**Background**

Infantry and police ranges need a portable target that rises, falls and turns by remote command. The trainee should have to tell friend from foe, and the instructor should see where each shot went. Two people carry the unit on to open ground and set it behind a low bank. The product is a battery-powered pop-up and turning target mechanism with shot location.

**Goals**

- Raise or lower the target through 90° within 1 s. It falls away from the shooter.
- Show a friend face, a foe face or the edge. Go from friend to foe within 2 s, and change face while lowered, out of the shooter's sight.
- Carry boards up to 0.5 m wide, 1.5 m tall and 5 kg. A human-figure board is supplied with the unit.
- Keep working in a 55 km/h wind on the largest board. The unit may be staked down.
- Count hits, locate passing shots and report by radio.
- Manage 500 raise-and-lower cycles on one charge.
- Let one person change the board without tools.

**Constraints**

- Output is 300 units a year.
- Mass is at most 35 kg, complete with battery and supplied board.
- Width is at most 1,050 mm, to pass a vehicle's tailgate.
- With the board down and at rest, nothing stands higher than 500 mm, so that the bank shields it.
- The supply is 12 V, to suit the ranges' chargers.
- It works outdoors from -25 to +65 °C, with drives and electronics sealed to IP67.
- This is a premium product. Reliability in the field weighs more than price, but tooling must suit the volume.

# The design

**What the wind and the board ask**

1. **Size the drives for wind.** 55 km/h is 15.3 m/s. On the largest board that gives 0.6 × 15.3² × 0.75 m² × 1.1 = 116 N. The board's middle stands about 1.0 m above the lift axis, so the lift must resist about 115 N m. A gust 0.14 m off centre puts 16 N m on the turn. Lying flat, the 5 kg board asks 5 × 9.81 × 1.0 = 49 N m. I estimate 13 N m more for the parts that carry it, 62 in all.

2. **Stake the skid.** About the ground the wind's moment is 116 N × 1.15 m = 133 N m. A 40 kg unit with its weight central resists 40 × 9.81 × 0.36 = 141 N m, which is too close. The deck gets twelve 11 mm stake holes.

**Turning a board that is lying down**

3. **Put the turn on top of the lift.** A turntable under the whole lift would swing a fallen board over a radius of 1.75 m, into whatever stands beside the unit. With the turn axis carried by the lifting arm, the board spins about its own length.

4. **Crank the arm by 46 mm.** The lift axis is 148 mm above the floor and the supplied figure is 183 mm to each side. On a straight arm its edge would need to pass 35 mm below the floor. The crank raises the fallen turn axis to 194 mm. The holder's corner would still meet the 16 mm deck at 90°, so the lower position for turning is taught at 85°. That lifts the corner 242 × sin 5° = 21 mm.

5. **Use one arm, not a yoke.** A second arm needs another shaft end through the housing and another seal, just where the angle sensor sits. The adapter reaches back over the drive, so the board stands at x = 17 mm, between lift bearings centred at -62 and 69 mm. The 6061 arm is 32 × 40 mm: 140 N m / 8,530 mm³ = 16 MPa in the plain section. Its 8 × 7 × 45 key is harder worked: 11.2 kN / (3 × 37 mm) = 101 MPa on the hub.

**Torque, and holding it without current**

6. **Lift: worm gearmotor plus spur pair.** The 250 W motor with its 40:1 worm gives 18.5 N m rated and 45 peak. Fitted directly to the shaft it fails against 115. A 19/61 pair of module 1.5 brings it to 57.6 rated and 140 peak, at 168°/s. A torsion spring of 6 mm wire, wound as the board falls, returns about 13 N m, so lifting from flat takes 62 - 13 = 49 N m.

7. **Brake instead of a self-locking worm.** A self-locking worm runs below 50%, which leaves at most 250 × 0.5 × 0.97 / 2.93 rad/s = 41 N m, less than those 49. So the worm is an efficient one, and a spring-applied 1 N m brake holds 1 × 40 × 3.21 = 128 N m. The crank's offset adds about 13 kg × 9.81 × 0.046 m = 6 N m to a wind from behind, 121 in all, and takes as much off one from the shooter's side. The margin is thin before friction helps. If it slips, the board can come down on whoever stands behind it, so the brake must be 1.5 N m: 1.5 × 40 × 3.21 = 193 N m, 1.6 times the load. That puts 193 / 3.21 = 60 N m on a gearmotor made for 45, so it must be a 60 N m one, with room made for both in housing and cover. Gears and key bear 193: the pinion's root sees 325 × 193 / 140 = 448 MPa, where the core of 16MnCr5 yields at about 600, and the arm's hub 101 × 193 / 140 = 139 MPa, about half the yield of 6061-T6.

8. **Turn: the same scheme, smaller.** A 90 W, 60:1 gearmotor and a 20/56 pair give about 17 N m rated and 35 peak against 16, at 177°/s. Its brake holds 42. The board's bending moment, 93 N m at the upper bearing, goes into a 25 mm shaft in two bearings 45 mm apart, about 2.1 kN each, and bypasses the gearmotor. The shaft sees about 73 MPa at the collar's keyway.

9. **Harden the gears.** At 140 N m the lift teeth carry 3.06 kN, about 325 MPa at the pinion's root. That calls for case-hardened 16MnCr5.

10. **Know the angle, and survive a wrong one.** A magnet in each shaft's foot faces an absolute sensor under a sealed cap, so no homing stroke is needed. Rubber buffers on steel pins stand 2° past each end of travel. The lift's range has 5° of adjustment beyond upright and flat. At peak the cam presses its pin with 140 / 0.034 = 4.1 kN, so a 5 mm rib ties the lower pin's lobe to the housing walls. The 60 N m gearmotor would press it with 187 / 0.034 = 5.5 kN, for which pin, lobe and rib need checking.

**A board that comes off by hand**

11. **Form the figure.** The HDPE figure is vacuum-formed with a 900 mm curve, a 50 mm deep rim and two long grooves. These stiffen a skin of about 2.4 mm. The convex face shows the foe, the hollow one the friend.

12. **Clamp with one star knob.** A ribbed bar presses the board's foot against a holder of the same curve. The foot is slotted for the M10 stud, and two 8 mm pegs stop the board creeping out when it is lifted edge-on. Other boards need the same foot, which is the price of a grip without tools.

**Hearing the shot**

13. **Eight microphones in two spread groups.** A single row hears a wave alike from every direction round its own line. So each plate has three microphones in a triangle and a fourth on a stalk, 124 mm above them. The stalks stand 864 mm apart on a 40 × 30 mm extrusion. A piezo sensor under the holder's plate counts hits.

**Frame and supply**

14. **Stainless skid, bare.** A folded 2.5 mm 304 deck, 725 × 476 mm, carries welded 22 × 1.2 mm tube handles. It takes knocks without paint. Aluminium of the same thickness would save about 4 kg but has a third of the stiffness. I accepted the mass, but the 35 kg limit doesn't.

15. **Latch the drive in.** Two toggle latches rated 1,500 N hold it in a tray. The wind's moment about the drive's foot is 116 N × 1.13 m = 131 N m, which asks 131 / 0.175 m = about 750 N of one. As the board rises, its weight at 45° adds 62 × sin 45° = 44 N m, about 1,000 N in all. A stud lets the drive seat one way only.

16. **One case for battery and boards.** An 18 Ah gel battery feeds both drives through an 80 A fuse and a 100 A switch, which also lets both brakes close. Peak currents are 60 and 20 A. The cable to the adapter hangs in a loop, so that the arm can fall. Every cable out of the drives has a plug.

**Making 300 a year**

- Housings, drive cover, holder, clamp bar, case and lid: sand-cast A356, walls mostly 4 to 8 mm thick, with draft, milled only at seats and faces. Milling the drive housing from solid would start from 178 × 165 × 185 mm, nearly 15 kg. Die-casting tools would not pay back.
- Arm, turn base and brackets: milled 6061. Sensor caps and motor lantern: turned 6061.
- Shafts, sleeves and collar: turned 303. Seal tracks and bearing seats are ground.
- Skid, trays and carriers: laser-cut, folded where needed.
- Crossbar and array box: sawn 6063 extrusions.
- Gaskets: 1 mm EPDM, squeezed to 0.8.
- Bought: gearmotors with brakes, bearings, seals, connectors, latches, knob, battery, radio and microphones.

**Assembly**

1. Weld the frame and bolt on the trays.
2. Screw the lift gearmotor into its housing. Insert gear, arbor and spring as a pack, then the shaft and the cam.
3. Fit seals, sensor cap and cover. Leak-test.
4. Fit shaft and gearmotor into the turning adapter's housing, and close it with the base plate, which already carries the arm.
5. Latch the drive in, key the arm on, and add holder and board.
6. Mount the array. Slide the case in from behind, hook in its gate and strap it down.
7. Connect the cables and teach the end positions.

**Service**

- Board: lower it with the knob upward and switch off, so that it can't fall on anyone. Loosen the knob, lift the board off its pegs and draw it out.
- Drive: unplug, take off the arm, open two latches.
- Battery: charge through the front plug. To replace it, unplug the cables, take off the aerial, strap and gate, slide the case out under the array, with 6 mm to spare, and remove the lid.

**Check against the brief**

- 90° within 1 s: to be tested. In still air, ramps of 0.46 s need about 41 N m for the inertia of board and adapter plus 49 for weight, against 140; the motor's own rotor comes on top. In full wind even the 60 N m gearmotor has little left for acceleration and it will be slower. Whether 1 s must hold there too is for the buyer to say; it would take a bigger motor still.
- Friend to foe within 2 s: to be tested. 180° takes 1.02 s at full speed, plus ramps.
- Falling away from the shooter, and showing the edge: met, as the lift swings the board down 90° away from him and the turn's brake can hold it at 90°.
- Change face while lowered: met for the supplied figure at 85°, where the holder's corner clears the deck by about 9 mm and the figure on edge reaches about 470 mm of the 500; not at 90°. Missed for a 0.5 m wide board, which must first rise about 13°. On edge it fills the 500 mm that the bank shields, so a higher axis wouldn't hide it; I ask the buyer whether boards so wide may change face in sight.
- Largest board, also in 55 km/h wind: missed on the way up, the rest to be tested, staked. Leaning back 45° the board still catches nearly all the wind, and the lift needs about 115 + 49 × sin 45° = 150 N m of 140 peak. The 60 N m gearmotor gives 60 × 3.21 × 0.97 = 187, but may draw 60 A × 60 / 45 = 80 A. The fuse bears that for a stroke, but the power board needs checking. With the board upright the lift needs up to 121 N m, and its present brake holds 128, too thin a margin. The one-knob clamp then sees 116 N × 0.72 m = 84 N m, and its grip is the open question: tilting over the holder's top edge, 28 mm above the stud, the board asks about 84 / 0.028 = 3.0 kN of the knob. Whether a hand can tighten it so far must be worked out before release.
- Hit count, shot location and radio: to be tested.
- 500 cycles: to be tested. 1,000 strokes × 1.0 s × 27 A = 7.5 Ah of 18, before turns, cold and standby take their share.
- Board change without tools: met for the supplied board, which one hand knob holds. For the largest it depends on the grip above.
- 35 kg: missed, at an estimated 40.2 kg. The skid is the first place to save: deck and tubes must be aluminium, and what that leaves of the 5.2 kg, with whatever the stronger gearmotor adds, must come out of other steel parts and the castings' thicker walls. Their stiffness has to be worked out. With the board's edge to the shooter and the wind from the side, a 35 kg unit resists only 35 × 9.81 × 0.238 = 82 N m of the wind's 133, so it must be staked.
- Width 1,050 mm: met, 914.
- Height 500 mm with the board down: met, about 405 at the stalk microphones.
- 12 V: met, for battery, gearmotors and brakes alike.
- IP67 and -25 to +65 °C: to be tested. The first drive housings and cases should be leak-tested and sectioned for voids.
- Two-person carry: met in layout, with a handle on each side, but above the mass limit.
- 300 a year: met by the choice of processes.
- Price: not costed.

The power board's transistors bear peak current only for a stroke, so the controller cuts a drive's current and lets its brake close when its angle sensor stands still for 0.3 s during a stroke.

None of these changes is in the model below yet, which still has the steel frame and the 45 N m gearmotor with its 1 N m brake. I won't release it until both are changed, the clamp's grip is worked out and the buyer has answered.

design.py (build123d, millimetres) builds the pieces and their assembly, and ends with product, the parts list, where each made piece names the folder of its shop programs. Its other words: bodies: what moves as one, the first standing still; joins: how the copies of a body hold; joints: a tree, each at 0 in the pose drawn; couples: gears, screws, belts and cables; springs: their two ends; cables: drawn only; order: each copy with the way it comes from, and how far; show: about six seconds of the product at work; yearly: how many are made in a year; spec: the ratings, loads, sizes and flows of such a product; turn: leaves its place by turning; drives: what moves each axis; tools: tool points with their payload. Part 1 of 4:

FILE: design.py
"""Portable pop-up and turning target mechanism with a shot-location array.

The shooter stands at +y. The board falls away from him, and turns to show friend, foe or edge.
"""
import math

from build123d import *


PITCH = {3: 0.5, 4: 0.7, 5: 0.8, 6: 1, 8: 1.25, 10: 1.5, 12: 1.5, 16: 1.5, 20: 1.5, 25: 1.5}
CLEAR = {3: 3.4, 4: 4.5, 5: 5.5, 6: 6.6, 8: 9, 10: 11}
THREAD = dict(cover=8.2, lantern=10.8, hub=20, board=5.4, arm=14, hood=12.6, motor=11.5, end=7, collar=12, lid=9.6, stop=10, plate=7)  # depths of blind threads
B6005, B6004, B6001 = (25, 47, 12), (20, 42, 12), (12, 28, 8)  # ball bearings: bore, outside, width
GROOVE = {20: (19, 1.3), 12: (11.5, 1.1), 47: (49.5, 1.85)}  # for circlips DIN 471 and 472: diameter, width
SUNK = 2.24  # ISO 10642 head, in thread diameters
LEAD = 0.5  # lead-in chamfer
DRAFT = 1
TIGHT = 0.02  # a dowel's hole is reamed so much under size
GASKET, GASKET_GAP = 1, 0.8  # sheet, and as the screws squeeze it
CORD, CORD_GAP, CORD_ROOM = 1.5, 1.15, 2.3  # small O-rings: free, squeezed, and the width left to them
UP = (Align.CENTER, Align.CENTER, Align.MIN)
DOWN = (Align.CENTER, Align.CENTER, Align.MAX)
X, Y, Z = Vector(1, 0, 0), Vector(0, 1, 0), Vector(0, 0, 1)


def polar(radius, angle, centre=(0, 0)):
    return centre[0] + radius * math.cos(math.radians(angle)), centre[1] + radius * math.sin(math.radians(angle))


def both(*points):
    """The points and their mirror images in x."""
    return [(side * x, *rest) for x, *rest in points for side in (1, -1)]


def slope(length, angle=DRAFT):
    return length * math.tan(math.radians(angle))


# Frame
SKID_L, SKID_W, SKID_T, DECK = 725, 476, 2.5, 16
SKID_NOSE, SKID_R = 12, 10
HAND_SLOT, HAND_SLOT_AT = (148, 68, 5), both((98, -276))
STAKE_D = 11
STAKES = both((206, -218), (119, -214), (119, -141), (168, -19), (188, 158), (167, 325))
TUBE_D, TUBE_WALL = 22, 1.2
HANDLE_X, HANDLE_Y, HANDLE_Z, HANDLE_R = 217, (-187, 339), 239, 60
CROSS_Y, CROSS_L = 174, 426
POST_X, POST_Y, POST_L, POST_SCREW = 142, 208, 228, 12
VENT_D = 4  # lets the welded tubes breathe and drain
KEEL_T, KEEL_W, KEEL_H, KEEL_L = 1.5, 40, 12, 660  # under the deck, it spreads the drive's moment
GUSSET_T, GUSSET_Z = 2.5, (186, 218)  # ties each post to the cross tube
TRAY_T, TRAY_W, TRAY_L, TRAY_H, TRAY_Y = 3, 187, 199.5, 17, -81.25
TRAY_WINDOW, TRAY_STUDS = (150, 130, 12), both((48, 80), (48, -80))
KEY_STUD = (-70, 86)  # stands behind the drive's cover, so that the drive seats one way only
TONGUE_W, TONGUE_H = 30, 50
LATCH_Z, LATCH_HOLES, KEEPER_Z = 67, (-11, -36), 112
CRADLE_T, CRADLE_W, CRADLE_L, CRADLE_H, CASE_Y = 2, 255, 165, 17, 268
CRADLE_WINDOW, CRADLE_STUDS = (194, 128, 12), both((106, 58), (106, -58))
CRADLE_GAP, CRADLE_EAR, STRAP_SLOT = 6, (44, 33), (32, 4)
GATE_HOOKS, GATE_HOOK, GATE_TOE, GATE_PLAY = (-80, 80), (10, 5), 8, 0.3  # the tray's rear lip hooks into the deck, and comes out to free the case
DECK_WINDOWS = [((72, 124, 10), 60, CASE_Y), ((46, 116, 10), 47, TRAY_Y)]  # under case and drive, to each side of the keel: size, x, y
STRAP_X, STRAP_W, STRAP_T, STRAP_HOOK_Z = 10, 26, 1.5, 24

# Lift drive; its pieces are drawn about the output shaft
LIFT_Y, LIFT_Z, LIFT_RANGE, OVERRUN = -111, 148, (-5, 95), 2
DRIVE_W, DRIVE_FRONT, DRIVE_REAR, DRIVE_TOP, DRIVE_R, WALL = 178, -66, 99, 56, 8, 4
DRIVE_BOTTOM = DECK + TRAY_T - LIFT_Z
DRIVE_FOOT_STOCK = 4.5
LIP = 12
COVER_T, COVER_SEAT, M4_SEAT_D = 7, 4.4, 8
COVER_SCREWS = both((83, -105), (83, -37), (83, 31), (55, 50), (55, -123)) + [(0, 50)]
BULGE_W, BULGE_Z, BULGE_Y = 70, (-112, -16), 125.5  # takes the motor's brake
COVER_POCKETS = [((34, 118), (-58, -55)), ((110, 52), (20, 16))]  # thin the cover from inside: size, x and z
COVER_PORTS, COVER_SOCKET = [(63, -45, 16), (-62, 20, 12)], (58, -80)  # signal socket and vent: x, z, thread; motor socket
SHELLS = {21: (39.7, 31.75, 32.5, 34.9, 41), 15: (31, 24.61, 23.5, 25.4, 31)}  # D38999/20 wall sockets: flange, screw spacing, cut-out, coupling thread, plug
DRIVE_SHELL, HOOD_SHELL, SHELL_FLANGE_T = 21, 15, 2.5
PORT_SEAT = {12: 20, 16: 24, 20: 32, 25: 36}
SPOT = 1.5  # depth of a spot face in a cast skin
MODULE, BACKLASH = 1.5, 0.1
LIFT_TEETH, LIFT_WORM = (19, 61), 40
LIFT_CENTRES = MODULE * sum(LIFT_TEETH) / 2
PINION_ANGLE, MOTOR_TILT = 248, 5
PINION_AT = polar(LIFT_CENTRES, PINION_ANGLE)
MOTOR_X, PAD_X, PAD_D = 24, 76, 44
PANEL_X, PANEL_END, WALL_RIB_X, WALL_RIB_OFF = 78, 20, 68, 25  # a thick panel between two ribs takes the lantern's moment into front wall, bearing boss and rim
LANTERN_D, LANTERN_BORE, LANTERN_FLANGE, LANTERN_SPIGOT = 46, 34, (66, 8), 26
LANTERN_WINDOW, LANTERN_FLAT, FLANGE_FLAT, LANTERN_GLAND = (11.5, 36.5), 10, 30, LANTERN_SPIGOT + 2 * CORD_ROOM
LANTERN_RING = [polar(19, a) for a in range(0, 360, 60)]
FLANGE_RING = [polar(28, a) for a in range(45, 360, 90)]
LANTERN_SCREW_X = 86.4
GEAR_X, GEAR_W, GEAR_L, GEAR_WEB, GEAR_HUB, GEAR_RIM = 38, 20, 46, 8, 38, 76
GEAR_HOLE, GEAR_HOLES = 14, 5  # lighten the web
LIFT_PINION_X, LIFT_PINION_W, LIFT_TAIL, LIFT_PINION_KEY = 37, 24, 16, (-20, 40)  # its tail is keyed in the gearmotor's hollow shaft
PINION_JOURNAL = B6001[0] + 0.01  # m5
LIFT_HOLLOW, TURN_HOLLOW = (25, -45, 3), (20, -30, 0.5)  # the gearmotors' hollow shafts: outside, from, to
BORE_D = 52  # shaft seal and sensor cap
BOSS_X, BOSS_R, CORED_D = 60, 30, (36, 42)
BEARING_X, SEAL_X, SEAL_W, HUB_X, SHOULDER_D, MOUTH_X = 63, 79, 7, 92, 41, 86.3
DIRT_RING = (34.2, 52, 4)  # the black ring behind the hub: bore, outside, width
CAP_X, CAP_SEAT_D, CAP_BOSS, CAP_BOSS_R = -86, 72, 12, 37
SHAFT_D, JOURNAL_D, SHAFT_END, SHAFT_COLLAR, SLEEVE_D, SLEEVE_FACE = 25, 20, 139, 30, 35, 32
CAM_X, CAM_T, CAM_AF, CAM_HUB, CAM_LUG, CAM_ANGLE = -54, 11.6, 22, 46, (47, 16), -45
STOP_R, STOP_D, BUFFER_D, BUFFER_L, LOBE_X = 38, 10, 18, 13, -55.5
ANCHOR_L, STOP_L = 55, 45  # the upper stop pin also holds the spring's leg
BUFFER_BORE = STOP_D - 0.4
STOP_OFF = OVERRUN + math.degrees(math.asin((BUFFER_D + CAM_LUG[1]) / 2 / STOP_R))
LIFT_STOPS = [CAM_ANGLE + LIFT_RANGE[1] + STOP_OFF, CAM_ANGLE + LIFT_RANGE[0] - STOP_OFF]
STOP_RIB_ANGLE, STOP_RIB_TOE, STOP_RIB_R = 220, 60, 2  # a rib along the cam's thrust braces the lower stop's lobe against cap boss and front wall
ARBOR_D, ARBOR_X = GEAR_HUB, CAM_X + CAM_T + 0.3
ARBOR_L = GEAR_X + GEAR_W - GEAR_L - ARBOR_X
WIRE, COIL_R, COIL_PITCH, COILS, LEG, LEG_R, SPRING_X, PRELOAD = 6, 24, 6.5, 11, 34, 10, -38, 6
SPRING_START = LIFT_STOPS[0] + math.degrees(math.acos((COIL_R + (WIRE + STOP_D) / 2) / STOP_R))
RISE = math.degrees(math.atan2(COIL_PITCH, 2 * math.pi * COIL_R))  # the coil's helix angle
SPRING_TOE, TOE_PLAY = 12, 0.5
TOE_AT = LEG_R - slope(LEG_R, RISE) + TOE_PLAY / 2  # the toe bears on its hole's trailing side
SPRING_HOLE = (math.hypot(COIL_R, TOE_AT), SPRING_START + 360 * COILS + math.degrees(math.atan2(TOE_AT, COIL_R)))
TOE_HOLE = polar(SPRING_HOLE[0], -SPRING_HOLE[1])  # in the gear, which faces the other way
WEB_HOLES = [polar((GEAR_HUB + GEAR_RIM) / 4, 360 * k / (GEAR_HOLES + 1) - SPRING_HOLE[1]) for k in range(1, GEAR_HOLES + 1)]
KEYS = {25: (8, 7, 4, 3.3), 16: (5, 5, 3, 2.3), 12: (4, 4, 2.5, 1.8)}  # DIN 6885: width, height, shaft and hub depths
LIFT_KEYS = [(GEAR_X + GEAR_W - GEAR_L / 2, 45), (115, 45)]  # middle, length
HUB_D, HUB_L, ARM_X, ARM_T, ARM_D, ARM_HEEL, ARM_RAKE = 50, 48, 106, 32, 40, 34, 11
WASHER_D, WASHER_T = 40, 6

# Sensor cap, the same on both axes: it carries a 6004 bearing and the angle sensor
CAP_FLANGE, CAP_L, CAP_BEARING, CAP_ROOM, CAP_FLOOR = (70, 5), 30, 18, 38, 7
CAP_WINDOW, CAP_WINDOW_Z, CAP_WAY = 8, 12.5, (5, 2)  # the lead leaves by the window, and lies in the way while the cap is pushed in
CAP_GROOVE = (48.8, 2.5, 2.65)  # for O-ring 48 x 2
CAP_RING = [polar(30.5, a) for a in range(45, 360, 90)]
SHAFT_TIP, MAGNET_POCKET = 12, (6.1, 3)  # the tip is measured from the cap's seat
PCB_T, ANGLE_PCB_D, ANGLE_PCB_HOLES, ANGLE_PLUG = 1.6, 36, both((13, 0)), (0, 12)

# Turning adapter; its pieces are drawn about the turn shaft, from the base plate's underside
TURN_X, TURN_Y, TURN_Z, TURN_RANGE = 17, -65, 277, (0, 180)  # friend, edge at 90, foe
HOOD_L, HOOD_W, HOOD_R, HOOD_TOP, HOOD_SIDE, BASE_T = 358, 104, 10, 68, 5, 8
HOOD_RIM = BASE_T + GASKET_GAP
HOOD_SCREWS = both((34, 45.5), (34, -45.5), (135, 45.5), (135, -45.5), (172, 16), (172, -16))
HOOD_DOWELS, HOOD_DOWEL, HOOD_DOWEL_DEPTH = [(85, -45.5), (-105, -45.5)], (6, 20), 12.5  # keep the two bearings in line
DOWEL_SLOT = (7, HOOD_DOWEL[0] + TIGHT)  # the second dowel only keeps the base from turning
COLUMN_R = 6
HOOD_TOP_HOLES = [(-172, 16), (-172, -16), (172, -16), (172, 16)]  # the last takes the cable clip
HOOD_END_HOLES = [(y, z) for y in (-16, 16) for z in (31, 47)]
HOOD_PORTS, HOOD_SOCKET = [(76, 34, 16), (52, 34, 12)], (108, 34)  # hit sensor socket and vent: x, z, thread; adapter socket
NECK_D, NECK_Z, TOP_BEARING_Z, TURN_SEAL_Z, TURN_SEAL_D = 60, (59, 85), 63, 77, 47
BASE_POCKET, BASE_POCKET_X, BASE_POCKET_DEPTH = (112, 72, 10), -104, 4.5
TURN_TEETH, TURN_WORM = (20, 56), 60
TURN_CENTRES = MODULE * sum(TURN_TEETH) / 2
TURN_PINION_ANGLE = 168
TURN_PINION_AT = polar(TURN_CENTRES, TURN_PINION_ANGLE)
TURN_MOTOR_Z, TURN_LUGS = 45, [(-22, 24), (12, -44), (-18, -44)]
TURN_POSTS = [(TURN_PINION_AT[0] + x, TURN_PINION_AT[1] + y) for x, y in TURN_LUGS]
TURN_GEAR_Z, TURN_GEAR_W, TURN_HUB, RING_FACE = 47.5, 10, (42, 10), 26.5
TURN_PINION_Z, TURN_PINION_W, TURN_TAIL, TURN_PINION_KEY = 1.5, 12, 12, (-14.5, 25)
PEG_R, PEG_D, TURN_STOP_R, TURN_BUFFER_Z = 32, 8, 36, 25
PEG_ANGLE = -sum(TURN_RANGE) / 2  # the peg is midway between its stops when the board shows its edge
STOP_FOOT, STOP_HEX, STOP_TOP = 18, (15, 6), 40  # the turn's stop pins stand on broad feet, each drawn down by an M8 screw
PEG_OFF = OVERRUN + math.degrees(math.acos((PEG_R**2 + TURN_STOP_R**2 - ((PEG_D + BUFFER_D) / 2) ** 2) / (2 * PEG_R * TURN_STOP_R)))
TURN_STOPS = [polar(TURN_STOP_R, side * (TURN_RANGE[1] + PEG_ANGLE + PEG_OFF)) for side in (1, -1)]
COLLAR_D, COLLAR_Z, COLLAR_L, SKIRT = 68, 86, 21, (63, 16)
COLLAR_RING = [polar(24, a) for a in range(45, 360, 90)]
COLLAR_SCREWS = (0, -90)
TURN_KEYS = [(TURN_GEAR_Z + 2, 22), (COLLAR_Z + 9.5, 18)]
ARM_SCREWS, DOWEL_D, DOWEL_DEPTH, DOWEL_POCKET = both((9.5, 13), (9.5, -13)), 8, 13, (8.05, 5)
ARM_UNDER = ARM_X + ARM_T / 2 - TURN_X

# Holder and board; drawn about the turn axis, from the holder's underside
PLATE_T, PLATE_W, PLATE_Y, SENSOR_Y = 6, 106, (-34, 52), -72
HOLDER_Z = TURN_Z + COLLAR_Z + COLLAR_L + PLATE_T
HOLDER_W, HOLDER_H, HOLDER_BASE, HOLDER_WALL, HOLDER_REAR, HOLDER_PARTING = 364, 66, 8, 5, 62, 14
HOLDER_RIBS, HOLDER_TOE, HOLDER_CORNER, RIB_T = (110, 179), 14, 6, 5
HOLDER_SCREWS = both((43, 8), (43, 42))
KNOB_Z, BOSS_D, BOSS_Y = 38, 30, -53
INSERT_D, INSERT_L, INSERT_HEAD = 16, 25, (24, 2)
BOARD_Y, BOARD_Z, BOARD_R, BOARD_T, BOARD_DEPTH, BOARD_DRAFT, BOARD_EDGE = -6, 8.5, 900, 2.4, 50, 5, 8
BOARD_FOOT, BOARD_SHOULDER, BOARD_HEAD = 175, (183, 805), (74, 1002)
GROOVE_X, GROOVE_R, GROOVE_DEPTH, GROOVE_TOP = 108, 17, 8, 845
BOARD_SLOT = 12
BOARD_PEG, BOARD_PEG_OUT, BOARD_HOLE, BAR_POCKET = (8, 14), 5, 8.5, (10, 3)  # pegs in the ribs that fill the grooves carry the board when it is lifted edge-on
BAR_W, BAR_Z, BAR_WEB, BAR_BOSS = 316, (9, 62), 5, (26, 33)


def curve(x):
    """How far the board's face sweeps back at x."""
    return BOARD_R - math.sqrt(BOARD_R**2 - x**2)


GROOVE_Y = BOARD_Y + round(curve(GROOVE_X), 1) + GROOVE_DEPTH
BAR_Y = GROOVE_Y + BOARD_T

# Control case; drawn from the middle of its underside
CASE_W, CASE_D, CASE_RIM, CASE_R, CASE_LIP, LID_H, LID_SEAT = 254, 164, 167.2, 8, 11, 11, (7.6, 4)
CASE_LIP_H = 14  # under the lid's screws
CASE_Z = DECK + CRADLE_T
CASE_TOP = CASE_RIM + GASKET_GAP + LID_H
LID_SCREWS = both((121.5, 0), (118.5, 73.5), (118.5, -73.5), (42, 76.5), (42, -76.5))
FRONT_PORTS = [(80, 115, 25), (80, 63, 25), (43, 100, 16), (-99, 100, 20), (-103, 140, 12), (-30, 134, 12)]  # glands, charging plug
REAR_PORTS = [(88, 104, 25), (-58, 103, 16), (-62, 133, 12)]  # gland, data socket, charge gauge
GAUGE = (36, 13)
BATTERY, BATTERY_Y, CASE_RIB_X = (181, 77, 167), 16, 25
CARRIER_T, CARRIER_H, CARRIER_FOOT, CARRIER_SIDE = 2, 160, 26, 40
CARRIER_Y = BATTERY_Y - BATTERY[1] / 2 - 0.5
CARRIER_SCREWS = [(x, CARRIER_Y - 17) for x in (-70, 0, 70)]
CARRIER_WINDOW = (120, 48, 6)  # behind the power board
FUSE, FUSE_AT, FUSE_EARS = (22, 44, 20), (-5, 112), (-28, 28)  # on the carrier's left flange: size, y and z, studs
STANDOFF = 8  # from the sheet's far face
POWER_PCB, POWER_PCB_AT = (150, 76), (0, 56)
LOGIC_PCB, LOGIC_PCB_AT = (104, 56), (24, 128)
POWER_PLUGS = {"battery": (-57, -1), "turn": (-22, -27), "lift": (42, -27), "control": (6, 33), "turn brake": (-54, 34), "lift brake": (69, 25)}
XT90_PITCH = 10.9
LOGIC_PLUGS = {"control": (-14, -21), "lift": (26, -21), "adapter": (26, 21), "radio": (-45, 0), "array": (-32, 21), "gauge": (-17, 21)}
RADIO, RADIO_AT = (44, 56), (-56, 128)
PAD = (120, 50, 6)

# Shot-location array; drawn about the crossbar's axis, z toward the shooter and the sky
ARRAY_Y, ARRAY_Z, ARRAY_TILT = 212, 278, 45
CROSSBAR_L, CROSSBAR_W, CROSSBAR_H, CROSSBAR_VOID, T_SLOT = 906, 40, 30, (18, 15), (8, 2.5, 20, 9)
CROSSBAR_WALL = (CROSSBAR_H - CROSSBAR_VOID[1]) / 2
MIC_SIDE, MIC_X, STALK_X, MIC_D, MIC_L = 170, 254, 432, 16, 14
MICS = [(MIC_X, 0), polar(MIC_SIDE, 30, (MIC_X, 0)), polar(MIC_SIDE, -30, (MIC_X, 0))]
WING_T, WING_R, WING_SCREWS, WING_SEAT, WING_POCKET, WING_FLOOR, WING_RIM, WING_EDGE = 25, 24, (326, 403), 12, 16, 1, 4, 3
WING_WAY, WING_EXIT = (6, 10), 290  # cable grooves under a cover, and their way into the crossbar
WING_HOLLOW, WING_SKIN = (14, 70), 6  # a pocket to each side of the screws, under the cover
STALK_D, STALK_WALL, STALK_L, STALK_SEAT, HEAD_D, HEAD_L, HEAD_SOCKET = 13, 2, 127, 19, 24, 28, 12
MIC_SOCKET, STALK_SOCKET, LEAD_HOLE = (MIC_D, MIC_L - 2), (STALK_D - 0.1, STALK_SEAT), 5
BRACKET_W, BRACKET_Y, BRACKET_Z, BRACKET_SCREWS = 60, (188, 232), 220, (-21, 21)
BOX_W, BOX_D, BOX_H, BOX_R, BOX_WALL, BOX_Y, BOX_TOP, BOX_GROOVE = 186, 136, 47, 4, 2, 258, 250, (0.5, 2)
END_T, END_BOSS = 4, 11
BOX_L = BOX_W - 2 * (END_T + GASKET_GAP)
END_SCREWS = both((61.5, 17), (61.5, -17))
END_PORTS = [(-8, 16), (21, 16), (-38, 12), (48, 12)]  # gland, bus socket, vent, air probe: place and thread
EAR, EAR_H, EAR_SCREW = (12, -20), 22, 15.5  # each end plate's ear: from and to across the crossbar, length, screw
CARD_W, CARD_T, CARD_PLAY, CARD_LIP = 84, 2, 0.4, 4  # the board's carrier slides in under the box's top
ARRAY_PCB, ARRAY_PCB_AT = (110, 64), (-10, 0)
ARRAY_PLUGS = {"left": (-25, 25), "right": (25, 25), "bus": (47, -4), "probe": (47, -17)}
HARNESS_X = 186  # where the microphones' leads leave the crossbar
BAR_HOLES, MARK_D, MARK_DEPTH = [(0, 6), (0, -6), *both((222, 0))], 3.3, 2
BAR_DRAINS, DRAIN_D = both((240, 5), (436, 5)), 5  # at the low edge of the crossbar's void
BUSH_D, LIMITER_D, LIMITER_FLANGE = 10, 8, (11, 1)  # cable bushes, and steel sleeves that take the screws' force off the plastic


def corners(size, at=(0, 0), inset=4.5):
    """Mounting holes of a circuit board."""
    return [(at[0] + sx * (size[0] / 2 - inset), at[1] + sy * (size[1] / 2 - inset)) for sx in (-1, 1) for sy in (-1, 1)]


# Features that many pieces share
def on(at, normal=Z, across=None):
    """A place on a face, with z pointing out of it."""
    normal = Vector(normal)
    return Location(Plane(at, x_dir=across or (Y if abs(normal.X) > 0.9 else X), z_dir=normal))


def turned(*profile):
    with BuildPart() as body:
        with BuildSketch(Plane.XZ):
            Polygon(*profile, align=None)
        revolve(axis=Axis.Z)
    return body.part


def ring(bore, outside, z0, z1, edge=0.0):
    """A plain ring or, without a bore, a pin, with broken edges."""
    r, inside = outside / 2, bore / 2
    outer = [(r - edge, z0), (r, z0 + edge), (r, z1 - edge), (r - edge, z1)] if edge else [(r, z0), (r, z1)]
    inner = [(inside + edge, z1), (inside, z1 - edge), (inside, z0 + edge), (inside + edge, z0)] if edge and bore else [(inside, z1), (inside, z0)]
    return turned(*outer, *inner)


def cut(places, tool):
    with Locations(*places):
        add(tool, mode=Mode.SUBTRACT)


def tap_drill(d):
    return round(d - PITCH[d] + 0.001, 1)


def drill_depth(d, thread):
    return round(thread + 1.5 * PITCH[d] + 0.3, 1)


def hole(d, depth, pointed=False):
    return turned((0, 2), (d / 2, 2), (d / 2, -depth), (0, -depth - pointed * 0.3 * d))


def tapped(d, thread):
    """A blind thread, with the drill's run-out under it."""
    core, depth = tap_drill(d) / 2, drill_depth(d, thread)
    return turned((0, 2), (d / 2, 2), (d / 2, -thread), (core, -thread), (core, -depth), (0, -depth - 0.6 * core))


def countersunk(d, depth):
    head, shank = SUNK * d / 2, CLEAR[d] / 2
    return turned((0, 1), (head + 1, 1), (shank, shank - head), (shank, -depth), (0, -depth))


def port(d, depth):
    """A spot face with a fine thread through the wall, for a socket, gland or vent."""
    return turned((0, 3), (PORT_SEAT[d] / 2, 3), (PORT_SEAT[d] / 2, 0), (d / 2, 0), (d / 2, -depth), (0, -depth))


def shell_screws(shell):
    return both((SHELLS[shell][1] / 2, SHELLS[shell][1] / 2), (SHELLS[shell][1] / 2, -SHELLS[shell][1] / 2))


def shell_seat(shell):
    with BuildSketch() as seat:
        RectangleRounded(SHELLS[shell][0] + 2, SHELLS[shell][0] + 2, 4)
    return seat.sketch


def shell_port(shell, depth):
    """A milled seat, cut-out and four M3 threads for a D38999/20 socket."""
    with BuildPart() as tool:
        extrude(shell_seat(shell), amount=3)
        add(hole(SHELLS[shell][2], depth))
        with Locations(*shell_screws(shell)):
            add(hole(3, depth))
    return tool.part


def key_shape(d, length):
    with BuildPart() as key:
        with BuildSketch():
            SlotOverall(length, KEYS[d][0])
        extrude(amount=KEYS[d][1])
    return key.part


def key_seat(d, z, angle=0):
    """Where a key lies in a shaft along z."""
    return Rot(0, 0, angle) * on((d / 2 - KEYS[d][2], 0, z), X, Z)


def keyway(d, z0, z1):
    """A hub's keyway, toward +x."""
    with BuildPart() as way:
        with Locations((0, 0, z0 - 1)):
            Box(d / 2 + KEYS[d][3], KEYS[d][0], z1 - z0 + 2, align=(Align.MIN, Align.CENTER, Align.MIN))
    return way.part


def flange(a, b, height, t, up=1):
    """A square bend of inside radius t, and its leg, on the edge a to b of a sheet that lies from z = 0 to t."""
    a, b = Vector(*a), Vector(*b)
    along = (b - a).normalized()
    with BuildPart() as leg:
        with BuildSketch(Plane(a + Z * t * (up < 0), x_dir=along.cross(Z), z_dir=-along * up)):
            with BuildLine():
                CenterArc((0, 2 * t), 2 * t, 270, 90)
                Polyline((2 * t, 2 * t), (2 * t, height), (t, height), (t, 2 * t))
                CenterArc((0, 2 * t), t, 270, 90)
                Line((0, t), (0, 0))
            make_face()
        extrude(amount=(b - a).length, dir=along)
    return leg.part


def edges_of(width, length, t, gap=0.0):
    """The bend lines of a tray of these outside sizes: front, right, rear, left."""
    x, y = width / 2 - 2 * t, length / 2 - 2 * t
    return [((gap - x, -y), (x - gap, -y)), ((x, gap - y), (x, y - gap)), ((x - gap, y), (gap - x, y)), ((-x, y - gap), (-x, gap - y))]


def drafted(plane, size, radius, depth, angle=DRAFT, end=0.0, at=(0, 0)):
    """A rounded box that narrows away from the plane, with an edge radius at its far end."""
    with BuildPart() as box:
        with BuildSketch(plane):
            with Locations(at):
                RectangleRounded(*size, radius)
        extrude(amount=depth, taper=angle)
        if end:
            fillet(box.faces().sort_by(Axis(plane.origin, plane.z_dir))[-1].edges(), end)
    return box.part


def boss(radius, height, flare=3):
    """A cast boss on a wall at z = 0, flared into it."""
    return turned((0, -2), (radius + flare, -2), (radius + flare, 0), (radius, min(flare, height - 0.5)), (radius, height), (0, height))


def teeth(count, z0, z1):
    """A spur gear's blank with its involute teeth, the first one on +x."""
    pitch = MODULE * count / 2
    base, root, tip = pitch * math.cos(math.radians(20)), pitch - 1.25 * MODULE, pitch + MODULE

    def half(r):
        roll = math.acos(min(base / r, 1))
        return math.degrees((math.pi * MODULE / 2 - BACKLASH) / 2 / pitch + math.tan(math.radians(20)) - math.radians(20) - math.tan(roll) + roll)

    start = max(base, root)
    radii = [start + (tip - start) * (k / 4) ** 1.5 for k in range(5)]
    step = 360 / count
    with BuildLine() as tooth:
        for side in (-1, 1):
            Spline(*[polar(r, side * half(r)) for r in radii])
            if base > root:
                Line(polar(root, side * half(start)), polar(start, side * half(start)))
        ThreePointArc(polar(tip, -half(tip)), (tip, 0), polar(tip, half(tip)))
        ThreePointArc(polar(root, half(start)), polar(root, step / 2), polar(root, step - half(start)))
    with BuildPart() as gear:
        with BuildSketch(Plane.XY.offset(z0)):
            make_face([edge.rotate(Axis.Z, k * step) for k in range(count) for edge in tooth.edges()])
        extrude(amount=z1 - z0)
    return gear.part


def mesh_angle(teeth_pair, towards):
    """How the pinion stands when the gear's first tooth is on +x and the pinion lies at that angle."""
    return towards + 180 + 180 / teeth_pair[0] + towards % (360 / teeth_pair[1]) * teeth_pair[1] / teeth_pair[0]


# Frame
def skid_bends():
    x, y = SKID_W / 2 - 2 * SKID_T, SKID_L / 2 - 2 * SKID_T
    nose = SKID_NOSE - SKID_L / 2
    return [((x, nose), (x, y - SKID_T)), ((-x, y - SKID_T), (-x, nose)), ((x - SKID_T, y), (SKID_T - x, y))]


def stud_places():
    return [(x, y + TRAY_Y) for x, y in TRAY_STUDS], [(x, y + CASE_Y) for x, y in CRADLE_STUDS]


def make_skid():
    with BuildPart() as skid:
        with BuildSketch() as deck:
            with Locations((0, -SKID_T)):
                Rectangle(SKID_W - 4 * SKID_T, SKID_L - 2 * SKID_T)
            fillet(deck.vertices().group_by(Axis.Y)[0], SKID_R)
            with Locations(*HAND_SLOT_AT):
                RectangleRounded(*HAND_SLOT, mode=Mode.SUBTRACT)
            with Locations(*STAKES):
                Circle(STAKE_D / 2, mode=Mode.SUBTRACT)
            with Locations(*sum(stud_places(), [])):
                Circle(CLEAR[5] / 2, mode=Mode.SUBTRACT)
            with Locations(*both((HANDLE_X, HANDLE_Y[0]), (POST_X, POST_Y))):
                Circle(VENT_D / 2, mode=Mode.SUBTRACT)
            for size, x, y in DECK_WINDOWS:
                with Locations(*both((x, y))):
                    RectangleRounded(*size, mode=Mode.SUBTRACT)
            with Locations(*[(x - GATE_TOE / 2, CASE_Y + (CRADLE_L - CRADLE_T) / 2) for x in GATE_HOOKS]):
                Rectangle(GATE_HOOK[0] + GATE_TOE + 2 * GATE_PLAY, CRADLE_T + 2 * GATE_PLAY, mode=Mode.SUBTRACT)
        extrude(amount=SKID_T)
        for a, b in skid_bends():
            add(flange(a, b, DECK, SKID_T, up=-1))
    return skid.part


def make_keel():
    with BuildPart() as keel:
        with BuildSketch():
            Rectangle(KEEL_W - 4 * KEEL_T, KEEL_L)
        extrude(amount=KEEL_T)
        for a, b in edges_of(KEEL_W, KEEL_L + 4 * KEEL_T, KEEL_T)[1::2]:
            add(flange(a, b, KEEL_H, KEEL_T))
    return keel.part


def make_gusset():
    """Drawn about the cross tube's axis; it passes under the bracket."""
    post, (low, high), reach = POST_Y - TUBE_D / 2 - CROSS_Y, [z - HANDLE_Z for z in GUSSET_Z], TUBE_D / 2 - 2
    with BuildPart() as gusset:
        with BuildSketch():
            Polygon((post - 4, low), (post, low), (post, high), (reach, high), (reach, 0), (-reach, 0), (-reach, high), align=None)
            Circle(TUBE_D / 2, mode=Mode.SUBTRACT)
        extrude(amount=GUSSET_T)
    return gusset.part


def make_handle():
    span, height = HANDLE_Y[1] - HANDLE_Y[0], HANDLE_Z - DECK
    with BuildPart() as handle:
        with BuildLine():
            FilletPolyline((0, -span / 2, 0), (0, -span / 2, height), (0, span / 2, height), (0, span / 2, 0), radius=HANDLE_R)
        with BuildSketch():
            with Locations((0, -span / 2)):
                Circle(TUBE_D / 2)
                Circle(TUBE_D / 2 - TUBE_WALL, mode=Mode.SUBTRACT)
        sweep()
    return handle.part


def make_cross_tube():
    with BuildPart() as tube:
        with BuildSketch(Plane.YZ):
            Circle(TUBE_D / 2)
            Circle(TUBE_D / 2 - TUBE_WALL, mode=Mode.SUBTRACT)
        extrude(amount=CROSS_L / 2, both=True)
        with Locations(*both((HANDLE_X, 0))):  # coped to the handles
            Cylinder(TUBE_D / 2, 2 * TUBE_D, mode=Mode.SUBTRACT)
        with Locations(on((0, 0, -TUBE_D / 2), -Z)):
            add(hole(VENT_D, 4), mode=Mode.SUBTRACT)
    return tube.part


def make_post():
    with BuildPart() as post:
        add(ring(TUBE_D - 2 * TUBE_WALL, TUBE_D, 0, POST_L))
        cut([on((0, TUBE_D / 2, POST_L - POST_SCREW), Y)], hole(CLEAR[6], 4))  # the bracket's screw enters here
    return post.part


def make_drive_tray():
    with BuildPart() as tray:
        with BuildSketch():
            Rectangle(TRAY_W - 4 * TRAY_T, TRAY_L - 4 * TRAY_T)
            RectangleRounded(*TRAY_WINDOW, mode=Mode.SUBTRACT)
            with Locations(*TRAY_STUDS, KEY_STUD):
                Circle(5 / 2, mode=Mode.SUBTRACT)
        extrude(amount=TRAY_T)
        for a, b in edges_of(TRAY_W, TRAY_L, TRAY_T):
            add(flange(a, b, TRAY_H, TRAY_T))
        for side in (-1, 1):  # a tongue for each latch
            y = side * (TRAY_L / 2 - 2 * TRAY_T)
            add(flange((side * TONGUE_W / 2, y), (-side * TONGUE_W / 2, y), TONGUE_H, TRAY_T))
            cut([on((0, side * TRAY_L / 2, LATCH_Z - DECK + z), Y * side) for z in LATCH_HOLES], hole(4, 4))
    return tray.part


def make_case_tray():
    """Open at the rear, where the gate stands."""
    front, right, rear, left = edges_of(CRADLE_W, CRADLE_L, CRADLE_T, gap=CRADLE_GAP)
    y, (width, height) = front[0][1], CRADLE_EAR
    with BuildPart() as tray:
        with BuildSketch():
            Rectangle(CRADLE_W - 4 * CRADLE_T, CRADLE_L - 4 * CRADLE_T)
            RectangleRounded(*CRADLE_WINDOW, mode=Mode.SUBTRACT)
            with Locations(*CRADLE_STUDS):
                Circle(5 / 2, mode=Mode.SUBTRACT)
        extrude(amount=CRADLE_T)
        for a, b in (front, right, left):
            add(flange(a, b, CRADLE_H, CRADLE_T))
        add(flange((STRAP_X - width / 2, y), (STRAP_X + width / 2, y), height, CRADLE_T))  # a slotted ear for the strap's hook
        with BuildSketch(Plane.XZ):
            with Locations((STRAP_X, STRAP_HOOK_Z)):
                SlotOverall(*STRAP_SLOT)
        extrude(amount=CRADLE_L, mode=Mode.SUBTRACT)
    return tray.part


def make_case_gate():
    """The tray's rear lip and ear, with y upward from the deck; it drops into two slots and is slid to the right."""
    (neck, toe), under = GATE_HOOK, SKID_T + GATE_PLAY
    with BuildPart() as gate:
        with BuildSketch():
            Rectangle(CRADLE_W - 4 * CRADLE_T - 2 * CRADLE_GAP, CRADLE_H, align=(Align.CENTER, Align.MIN))
            with Locations((STRAP_X, 0)):
                Rectangle(*CRADLE_EAR, align=(Align.CENTER, Align.MIN))
            with Locations((STRAP_X, STRAP_HOOK_Z)):
                SlotOverall(*STRAP_SLOT, mode=Mode.SUBTRACT)
            with Locations(*[(x - neck / 2, 0) for x in GATE_HOOKS]):
                Polygon((0, 0), (0, -under - toe), (neck + GATE_TOE, -under - toe), (neck + GATE_TOE, -under - 1), (neck + GATE_TOE - 3, -under), (neck, -under), (neck, 0), align=None)
        extrude(amount=CRADLE_T)
    return gate.part


# Lift drive
def across_y(y):
    """A sketch plane in x and z whose normal points to the front."""
    return Plane.XZ.offset(-y)


def drive_outside(stock=0.0):
    """The housing as it leaves the sand."""
    low, grow = DRIVE_BOTTOM - DRIVE_FOOT_STOCK, 2 * slope(stock)
    return drafted(across_y(DRIVE_REAR + stock), (DRIVE_W + grow, DRIVE_TOP - low + grow), DRIVE_R + 3 + grow / 2, DRIVE_REAR + stock - DRIVE_FRONT, end=DRIVE_R - 1, at=(0, (DRIVE_TOP + low) / 2))


DRIVE_H, DRIVE_MID = DRIVE_TOP - DRIVE_BOTTOM, (DRIVE_TOP + DRIVE_BOTTOM) / 2


def drive_side(y):
    return DRIVE_W / 2 - slope(DRIVE_REAR - y)


def drive_room(stock=0.0, reach=1.0):
    """The housing's core"""
    inside, shrink = drive_side(0) - WALL, 2 * (WALL + slope(LIP))
    rib = Plane((0, *polar(STOP_R, LIFT_STOPS[1])), x_dir=X, z_dir=(0, *polar(1, STOP_RIB_ANGLE + 90)))
    rib_end = (DRIVE_FRONT - rib.origin.Y) / rib.y_dir.Y
    with BuildPart() as room:
        add(drafted(across_y(DRIVE_REAR - LIP), (DRIVE_W - shrink, DRIVE_H - shrink), DRIVE_R, DRIVE_REAR - LIP - DRIVE_FRONT - WALL, end=4, at=(0, DRIVE_MID)))
        chamfer(room.faces().sort_by(Axis.Y)[-1].edges(), 4)
        with BuildSketch(across_y(DRIVE_REAR + reach)):
            with Locations((0, DRIVE_MID)):
                RectangleRounded(DRIVE_W - 2 * LIP, DRIVE_H - 2 * LIP, DRIVE_R)
        extrude(amount=reach + LIP + 1)
        with BuildSketch(rib):  # braces the lower stop
            Polygon((CAP_X, -STOP_RIB_TOE), (LOBE_X, -BUFFER_D / 2), (LOBE_X, rib_end), (CAP_X, rib_end), align=None)
        extrude(amount=RIB_T / 2, both=True, mode=Mode.SUBTRACT)
        fillet(room.faces().filter_by(rib).edges().sort_by(Axis.X)[:2], STOP_RIB_R)
        cut([on((inside, 0, 0), -X)], boss(BOSS_R, inside - BOSS_X) - ring(0, CORED_D[0], -3, 40))
        cut([on((-inside, 0, 0), X)], boss(CAP_BOSS_R, CAP_X + CAP_BOSS + inside) - ring(0, CORED_D[1], -3, 40))
        cut([on((drive_side(PINION_AT[0]) - WALL, *PINION_AT), -X)], boss(PAD_D / 2, drive_side(PINION_AT[0]) - WALL - PAD_X + stock, 1.5))
        with BuildSketch(Plane.YZ.offset(PANEL_X)):
            with Locations(((DRIVE_FRONT + PANEL_END) / 2, PINION_AT[1])):
                Rectangle(PANEL_END - DRIVE_FRONT, 2 * WALL_RIB_OFF + RIB_T)
        extrude(amount=DRIVE_W / 2 - PANEL_X, mode=Mode.SUBTRACT)
        for side in (1, -1):
            with BuildSketch(Plane.XY.offset(PINION_AT[1] + side * WALL_RIB_OFF)):
                Polygon((WALL_RIB_X, PANEL_END), (WALL_RIB_X, DRIVE_FRONT), (DRIVE_W / 2, DRIVE_FRONT), (DRIVE_W / 2, DRIVE_REAR - LIP), (PANEL_X, DRIVE_REAR - LIP), align=None)
            extrude(amount=side * RIB_T, mode=Mode.SUBTRACT)
        with BuildSketch(Plane.YZ.offset(LOBE_X)):  # lobes for the stop pins
            for angle in LIFT_STOPS:
                with Locations(polar(STOP_R + 3 * (angle > 0), angle)):
                    SlotOverall(20 + 12 * (angle > 0), 19.5, rotation=angle)
            Circle(BORE_D / 2 + 1, mode=Mode.SUBTRACT)
        extrude(amount=-(inside + LOBE_X + 2), mode=Mode.SUBTRACT)
        cut([on((0, DRIVE_FRONT + WALL, KEEPER_Z - LIFT_Z), Y)], boss(6, 8.5))
    return room.part


def make_drive_housing():
    seat, race, clip, (groove, width) = BORE_D / 2, B6005[1] / 2, BEARING_X + B6005[2], GROOVE[47]
    with BuildPart() as housing:
        add(drive_outside())
        split(bisect_by=Plane.XY.offset(DRIVE_BOTTOM))
        add(drive_room(), mode=Mode.SUBTRACT)
        # Right: shoulder, 6005 bearing, groove for DIN 472 circlip 47, shoulder and seat of a DIN 3760 seal
        cut([on((0, 0, 0), X)], turned((0, BOSS_X - 1), (SHOULDER_D / 2, BOSS_X - 1), (SHOULDER_D / 2, BEARING_X), (race, BEARING_X), (race, clip), (groove / 2, clip), (groove / 2, clip + width),
                                       (race, clip + width), (race, SEAL_X - LEAD), (race + LEAD, SEAL_X), (seat, SEAL_X), (seat, MOUTH_X), (seat + 3, MOUTH_X + 3), (0, MOUTH_X + 3)))
        # Left: seat and bore of the sensor cap
        cut([on((CAP_X, 0, 0), -X)], turned((0, 4), (CAP_SEAT_D / 2, 4), (CAP_SEAT_D / 2, 0), (seat + 1, 0), (seat, -1), (seat, -CAP_BOSS - 1), (0, -CAP_BOSS - 1)))
        cut([on((CAP_X, y, z), -X) for y, z in CAP_RING], tapped(4, THREAD["cover"]))
        cut([on((CAP_X - 2, *polar(STOP_R, a)), -X) for a in LIFT_STOPS], hole(STOP_D - TIGHT, LOBE_X - CAP_X + 4))
        cut([on((DRIVE_W / 2, *PINION_AT), X)], hole(LANTERN_SPIGOT, DRIVE_W / 2 - PAD_X + 3))
        cut([on((PAD_X, *PINION_AT), X)], ring(0, LANTERN_GLAND, -1, CORD_GAP))  # for the O-ring round the lantern's spigot
        cut([lantern_place(LANTERN_SCREW_X) * Pos(x, y) for x, y in LANTERN_RING], countersunk(4, LANTERN_SCREW_X - PAD_X + 2))
        cut([on((x, DRIVE_REAR, z), Y) for x, z in COVER_SCREWS], tapped(4, THREAD["cover"]))
        cut([on((0, DRIVE_FRONT, KEEPER_Z - LIFT_Z), -Y)], tapped(5, THREAD["cover"]))
    return housing.part


def lantern_place(x):
    """On the pinion's axis, with its own x toward the output shaft."""
    return on((x, *PINION_AT), X) * Rot(0, 0, PINION_ANGLE - 180)


COVER_Y = DRIVE_REAR + GASKET_GAP
COVER_SEAT_AT = on((COVER_SOCKET[0], COVER_Y + COVER_T - SPOT, COVER_SOCKET[1]), Y)


def cover_casting(stock=0.0):
    back, size, at = Plane((0, COVER_Y - stock, 0), x_dir=X, z_dir=Y), (BULGE_W, BULGE_Z[1] - BULGE_Z[0]), (0, -sum(BULGE_Z) / 2)
    with BuildPart() as cover:
        grow = 2 * slope(stock, 2)
        add(drafted(back, (DRIVE_W + grow, DRIVE_H - 1 + grow), DRIVE_R + 3 + grow / 2, COVER_T + stock, 2, end=2, at=(0, -DRIVE_MID - 0.5)))
        add(drafted(back.offset(stock + 1), size, 14, BULGE_Y - COVER_Y - 1, 2, end=6, at=at))
        fillet([e for e in cover.edges() if abs(e.center().Y - COVER_Y - COVER_T) < 0.01 and abs(e.center().X) < BULGE_W / 2 + 1 and BULGE_Z[0] - 1 < e.center().Z < BULGE_Z[1] + 1], 2)
        grow = 2 * slope(stock + 1, 2) - 2 * WALL
        add(drafted(back.offset(-1), (size[0] + grow, size[1] + grow), 14 + grow / 2, BULGE_Y - WALL - COVER_Y + stock + 1, 2, end=3, at=at), mode=Mode.SUBTRACT)
        for pocket, (x, z) in COVER_POCKETS:
            add(drafted(back.offset(-1), pocket, 8, COVER_T - WALL + stock + 1, 5, end=2, at=(x, -z)), mode=Mode.SUBTRACT)
        with Locations(on((0, BULGE_Y - 2, KEEPER_Z - LIFT_Z), -Y)):
            Cone(8, 6, 10.5, align=UP)
    return cover.part


def make_drive_cover():
    with BuildPart() as cover:
        add(cover_casting())
        cut([on((x, COVER_Y + COVER_SEAT, z), Y) for x, z in COVER_SCREWS], ring(0, M4_SEAT_D, 0, 3) + hole(CLEAR[4], 6))
        for x, z, d in COVER_PORTS:
            cut([on((x, COVER_Y + COVER_T - SPOT, z), Y)], port(d, 7))
        cut([COVER_SEAT_AT], shell_port(DRIVE_SHELL, 7))
        cut([on((0, BULGE_Y, KEEPER_Z - LIFT_Z), Y)], tapped(5, THREAD["cover"]))
    return cover.part


def make_drive_gasket():
    with BuildPart() as gasket:
        with BuildSketch():
            with Locations((0, DRIVE_MID + 0.25)):
                RectangleRounded(DRIVE_W - 1, DRIVE_H - 1.5, DRIVE_R + 3)
                RectangleRounded(DRIVE_W - 2 * LIP, DRIVE_H - 2 * LIP + 1, DRIVE_R, mode=Mode.SUBTRACT)
            with Locations(*COVER_SCREWS):
                Circle(CLEAR[4] / 2, mode=Mode.SUBTRACT)
        extrude(amount=GASKET)
    return gasket.part


def make_motor_lantern():
    body, (rim, thick), nose, bearing = LANTERN_D / 2, LANTERN_FLANGE, PAD_X - MOTOR_X, LIFT_PINION_X + LIFT_PINION_W + 2 - MOTOR_X
    spigot, end, bore = LANTERN_SPIGOT / 2 - 0.01, DRIVE_W / 2 - 2 - MOTOR_X, LANTERN_BORE / 2
    with BuildPart() as lantern:
        add(turned((bore + LEAD, 0), (rim / 2 - LEAD, 0), (rim / 2, LEAD), (rim / 2, thick - LEAD), (rim / 2 - LEAD, thick), (body, thick), (body, nose - LEAD), (body - LEAD, nose), (spigot, nose),
                   (spigot, end - LEAD), (spigot - LEAD, end), (0, end), (0, bearing + 11), (10, bearing + 11), (10, bearing + 8.5), (14, bearing + 8.5), (14, bearing), (14 + LEAD, bearing - LEAD), (bore, bearing - LEAD), (bore, LEAD)))  # seat of a 6001 bearing
        with Locations((LANTERN_FLAT, 0, LANTERN_WINDOW[0])):  # the gear reaches in here
            Box(body, 2 * LANTERN_D, LANTERN_WINDOW[1] - LANTERN_WINDOW[0], align=(Align.MIN, Align.CENTER, Align.MIN), mode=Mode.SUBTRACT)
        with Locations((FLANGE_FLAT, 0, 0)):  # clears the spring
            Box(rim, rim, thick, align=(Align.MIN, Align.CENTER, Align.MIN), mode=Mode.SUBTRACT)
        cut([Pos(x, y, nose) for x, y in LANTERN_RING], tapped(4, THREAD["lantern"]))
        cut([Pos(x, y, thick) for x, y in FLANGE_RING], hole(CLEAR[5], thick + 1))
    return lantern.part


def shaft_foot(z):
    """The sensor end of a shaft whose cap seats at z: magnet pocket, groove for DIN 471 circlip 20, journal."""
    r, tip, bearing, (pocket, depth), (groove, width) = JOURNAL_D / 2, z + SHAFT_TIP, z + CAP_BEARING, MAGNET_POCKET, GROOVE[20]
    return [(0, tip + depth), (pocket / 2, tip + depth), (pocket / 2, tip), (r - 1, tip), (r, tip + 1), (r, bearing - width), (groove / 2, bearing - width), (groove / 2, bearing), (r, bearing)]


def cam_flats(play=0.0):
    """A hexagon with one flat left off, so that the cam goes on one way only."""
    across = CAM_AF + 2 * play
    return [polar(across / math.sqrt(3), a) for a in range(180, 361, 60)] + [(0, across)]

def make_lift_shaft():
    r, collar, rim, lead = SHAFT_D / 2, GEAR_X + GEAR_W, SHAFT_COLLAR / 2, 2
    with BuildPart() as shaft:
        add(turned(*shaft_foot(CAP_X), (JOURNAL_D / 2, CAM_X + LEAD), (r - lead, CAM_X + LEAD), (r, CAM_X + LEAD + lead), (r, collar), (rim - LEAD, collar), (rim, collar + LEAD), (rim, BEARING_X - LEAD), (rim - LEAD, BEARING_X),
                   (r, BEARING_X), (r, SHAFT_END - 1), (r - 1, SHAFT_END), (0, SHAFT_END)))
        with BuildSketch(Plane.XY.offset(CAM_X)):
            Circle(SHAFT_D)
            Polygon(*cam_flats(), rotation=CAM_ANGLE, align=None, mode=Mode.SUBTRACT)
        extrude(amount=CAM_T, mode=Mode.SUBTRACT)
        for z, length in LIFT_KEYS:
            cut([key_seat(SHAFT_D, z)], key_shape(SHAFT_D, length))
        cut([Pos(0, 0, SHAFT_END)], tapped(8, THREAD["hub"]))
    return shaft.part


def make_lift_gear():
    """Drawn from the shaft's collar; the long hub points to the spring."""
    step = (GEAR_W - GEAR_WEB) / 2
    with BuildPart() as gear:
        add(teeth(LIFT_TEETH[1], 0, GEAR_W))
        add(ring(GEAR_HUB, GEAR_RIM, -1, step), mode=Mode.SUBTRACT)
        add(ring(GEAR_HUB, GEAR_RIM, GEAR_W - step, GEAR_W + 1), mode=Mode.SUBTRACT)
        add(ring(0, GEAR_HUB, step, GEAR_L, LEAD))
        add(hub_bore(SHAFT_D, 0, GEAR_L), mode=Mode.SUBTRACT)
        cut([Pos(*TOE_HOLE, GEAR_W)], hole(WIRE + TOE_PLAY, GEAR_W))
        cut([Pos(x, y, GEAR_W) for x, y in WEB_HOLES], hole(GEAR_HOLE, GEAR_W))
    return gear.part


def hub_bore(d, z0, z1, keyed=True):
    r = d / 2 + 0.01
    bore = turned((0, z0 - 1), (r + LEAD, z0 - 1), (r + LEAD, z0), (r, z0 + LEAD), (r, z1 - LEAD), (r + LEAD, z1), (r + LEAD, z1 + 1), (0, z1 + 1))
    return bore + keyway(d, z0, z1) if keyed else bore


def make_lift_pinion():
    """Cut on its own shaft, and drawn from the gearmotor's face: keyed tail, shoulder, teeth, journal of a 6001 bearing."""
    (_, end, shoulder), tail, start, r = LIFT_HOLLOW, LIFT_TAIL / 2, LIFT_PINION_X - MOTOR_X, PINION_JOURNAL / 2
    seat = start + LIFT_PINION_W + 2
    tip = seat + B6001[2] + LEAD
    with BuildPart() as pinion:
        add(turned((0, end + 1), (tail - 1, end + 1), (tail, end + 2), (tail, shoulder), (tail + 2, shoulder), (tail + 2, start), (8, start), (8, seat), (r, seat), (r, tip - LEAD), (r - LEAD, tip), (0, tip)))
        add(teeth(LIFT_TEETH[0], start, start + LIFT_PINION_W))
        cut([key_seat(LIFT_TAIL, LIFT_PINION_KEY[0])], key_shape(LIFT_TAIL, LIFT_PINION_KEY[1]))
    return pinion.part


def make_spring_arbor():
    """Guides the coils, and spaces the cam from the gear."""
    with BuildPart() as arbor:
        add(ring(SHAFT_D + 0.4, ARBOR_D, 0, ARBOR_L, LEAD))
    return arbor.part


def make_balance_spring():
    with BuildPart() as spring:
        with BuildLine():
            coil = Helix(COIL_PITCH, COIL_PITCH * COILS, COIL_R)
            run_in = TangentArc(coil @ 0, coil @ 0 - Vector(0, 4, slope(2, RISE)), tangent=-(coil % 0))
            leg = Line(run_in @ 1, run_in @ 1 + (run_in % 1) * (LEG - 4))
            bend = coil @ 1 + (coil % 1) * LEG_R * math.tan(math.radians(45 - RISE / 2))
            knee = TangentArc(coil @ 1, bend + Z * LEG_R * math.tan(math.radians(45 - RISE / 2)), tangent=coil % 1)
            toe = Line(knee @ 1, knee @ 1 + Z * SPRING_TOE)
        for path in (leg, run_in, coil, knee, toe):
            with BuildSketch(Plane(path @ 0, z_dir=path % 0)) as wire:
                Circle(WIRE / 2)
            sweep(wire.sketch, path, is_frenet=path is coil)
    return spring.part


def make_stop_cam():
    with BuildSketch() as bore:
        Polygon(*cam_flats(0.15), align=None)
        Circle(SHAFT_D / 2 + 0.5, mode=Mode.INTERSECT)
    with BuildPart() as cam:
        with BuildSketch() as outline:
            Circle(CAM_HUB / 2)
            Rectangle(*CAM_LUG, align=(Align.MIN, Align.CENTER))
            fillet(outline.vertices().filter_by(lambda v: v.X > 1 and abs(v.Y) > 1), 5)
            add(bore.sketch, mode=Mode.SUBTRACT)
        extrude(amount=CAM_T)
    return cam.part


def make_buffer():
    with BuildPart() as buffer:
        add(ring(BUFFER_BORE, BUFFER_D, 0, BUFFER_L))
    return buffer.part


CAP_SIDE = on((0, BORE_D / 2, CAP_WINDOW_Z), Y, Z)


def make_sensor_cap():
    (rim, thick), (groove, start, width), r, floor = CAP_FLANGE, CAP_GROOVE, BORE_D / 2 - 0.015, CAP_BEARING - 0.5
    with BuildPart() as cap:
        add(turned((0, -thick), (rim / 2 - 1, -thick), (rim / 2, 1 - thick), (rim / 2, -LEAD), (rim / 2 - LEAD, 0), (r, 0), (r, start), (groove / 2, start), (groove / 2, start + width), (r, start + width),
                   (r, CAP_L - 1), (r - 1, CAP_L), (B6004[1] / 2 + LEAD, CAP_L), (B6004[1] / 2, CAP_L - LEAD), (B6004[1] / 2, floor), (CAP_ROOM / 2, floor), (CAP_ROOM / 2, CAP_FLOOR), (0, CAP_FLOOR)))
        cut([Pos(x, y, 0) for x, y in CAP_RING], hole(CLEAR[4], thick + 1))
        cut([Pos(x, y, CAP_FLOOR) for x, y in ANGLE_PCB_HOLES], tapped(3, THREAD["board"]))
        cut([CAP_SIDE], hole(CAP_WINDOW, (BORE_D - CAP_ROOM) / 2 + 1))
        with BuildSketch(Plane(CAP_SIDE)):
            SlotCenterPoint((CAP_L / 2, 0), (CAP_L, 0), CAP_WAY[0])
        extrude(amount=-CAP_WAY[1], mode=Mode.SUBTRACT)
    return cap.part


def seal_sleeve(length):
    """The lip seal runs on it and enters over its cone; its narrow end bears on a bearing's inner ring, and an O-ring there seals it to the shaft."""
    gland, r = SHAFT_D / 2 + CORD_GAP, SLEEVE_D / 2
    with BuildPart() as sleeve:
        add(turned((0, 0), (SLEEVE_FACE / 2, 0), (r, 3), (r, length - LEAD), (r - LEAD, length), (0, length)))
        add(hub_bore(SHAFT_D, 0, length, keyed=False), mode=Mode.SUBTRACT)
        add(turned((0, 0), (gland + 0.3, 0), (gland, 0.3), (gland, CORD_ROOM), (0, CORD_ROOM)), mode=Mode.SUBTRACT)
    return sleeve.part


def make_lift_seal_sleeve():
    return seal_sleeve(HUB_X - BEARING_X - B6005[2])


def make_turn_seal_sleeve():
    return seal_sleeve(COLLAR_Z - TOP_BEARING_Z - B6005[2])


def make_dirt_ring():
    """Turns with the sleeve, and keeps sand off the seal."""
    bore, outside, width = DIRT_RING
    with BuildPart() as dirt_ring:
        add(ring(bore, outside, 0, width))
    return dirt_ring.part


ARM_CRANK, ARM_H = TURN_Y - LIFT_Y, TURN_Z - LIFT_Z


def arm_outline():
    """Seen along the shaft: the hub, and the upright behind it."""
    front, rear, under = ARM_CRANK - ARM_D / 2, ARM_CRANK + ARM_D / 2, polar(HUB_D / 2, ARM_RAKE - 90)
    with BuildSketch() as outline:
        with BuildLine():
            Polyline((0, HUB_D / 2), (front, HUB_D / 2), (front, ARM_H), (rear, ARM_H), (rear, under[1] + slope(rear - under[0], ARM_RAKE)), under)
            CenterArc((0, 0), HUB_D / 2, 90, 180 + ARM_RAKE)
        make_face()
        fillet(outline.vertices().filter_by(lambda v: v.X > rear - 1 and v.Y < 0), ARM_HEEL)
        fillet(outline.vertices().filter_by(lambda v: abs(v.X - front) < 1 and v.Y < ARM_H - 1), 12)
    return outline.sketch


ARM_STEP = ARM_X - HUB_X
ARM_TOP, ARM_SET_SCREW = on((ARM_CRANK, ARM_H, ARM_STEP + ARM_T / 2), Y, Z), on((0, HUB_D / 2, HUB_L / 2), Y)
ARM_CLIP, ARM_FRONT_CLIP = Pos(ARM_CRANK, ARM_H - 42, ARM_STEP + ARM_T), on((ARM_CRANK - ARM_D / 2, ARM_H - 30, ARM_STEP + ARM_T / 2), -X)


def make_arm():
    with BuildPart() as arm:
        with BuildSketch(Plane.XY.offset(ARM_STEP)):
            add(arm_outline())
        extrude(amount=ARM_T)
        Cylinder(HUB_D / 2, HUB_L, align=UP)
        add(hub_bore(SHAFT_D, 0, HUB_L), mode=Mode.SUBTRACT)
        cut([ARM_TOP * Pos(x, y) for x, y in ARM_SCREWS], tapped(6, THREAD["arm"]))
        cut([ARM_TOP], hole(DOWEL_D - TIGHT, DOWEL_DEPTH, pointed=True))
        cut([ARM_CLIP, ARM_FRONT_CLIP], tapped(4, THREAD["cover"]))  # for cable clips
        cut([ARM_SET_SCREW], hole(6, 14))
    return arm.part


def make_end_washer():
    with BuildPart() as washer:
        add(turned((0, 0), (WASHER_D / 2 - LEAD, 0), (WASHER_D / 2, LEAD), (WASHER_D / 2, WASHER_T - 1.5), (WASHER_D / 2 - 1.5, WASHER_T), (0, WASHER_T)))
        cut([Pos(0, 0, WASHER_T)], countersunk(8, WASHER_T + 1))
    return washer.part


# Turning adapter
def hood_opening(inset=0.0):
    """The hood's mouth, between its screw columns"""
    with BuildSketch() as mouth:
        RectangleRounded(HOOD_L - 2 * HOOD_SIDE + 2 * inset, HOOD_W - 2 * HOOD_SIDE + 2 * inset, HOOD_R - 3)
        for x, y in HOOD_SCREWS + HOOD_DOWELS:
            out = (math.copysign(5, x), 0) if abs(y) < HOOD_W / 4 else (0, math.copysign(5, y))
            with Locations((x + out[0], y + out[1])):
                SlotCenterToCenter(10, 2 * (COLUMN_R - inset), rotation=90 * (out[0] == 0), mode=Mode.SUBTRACT)
    return mouth.sketch
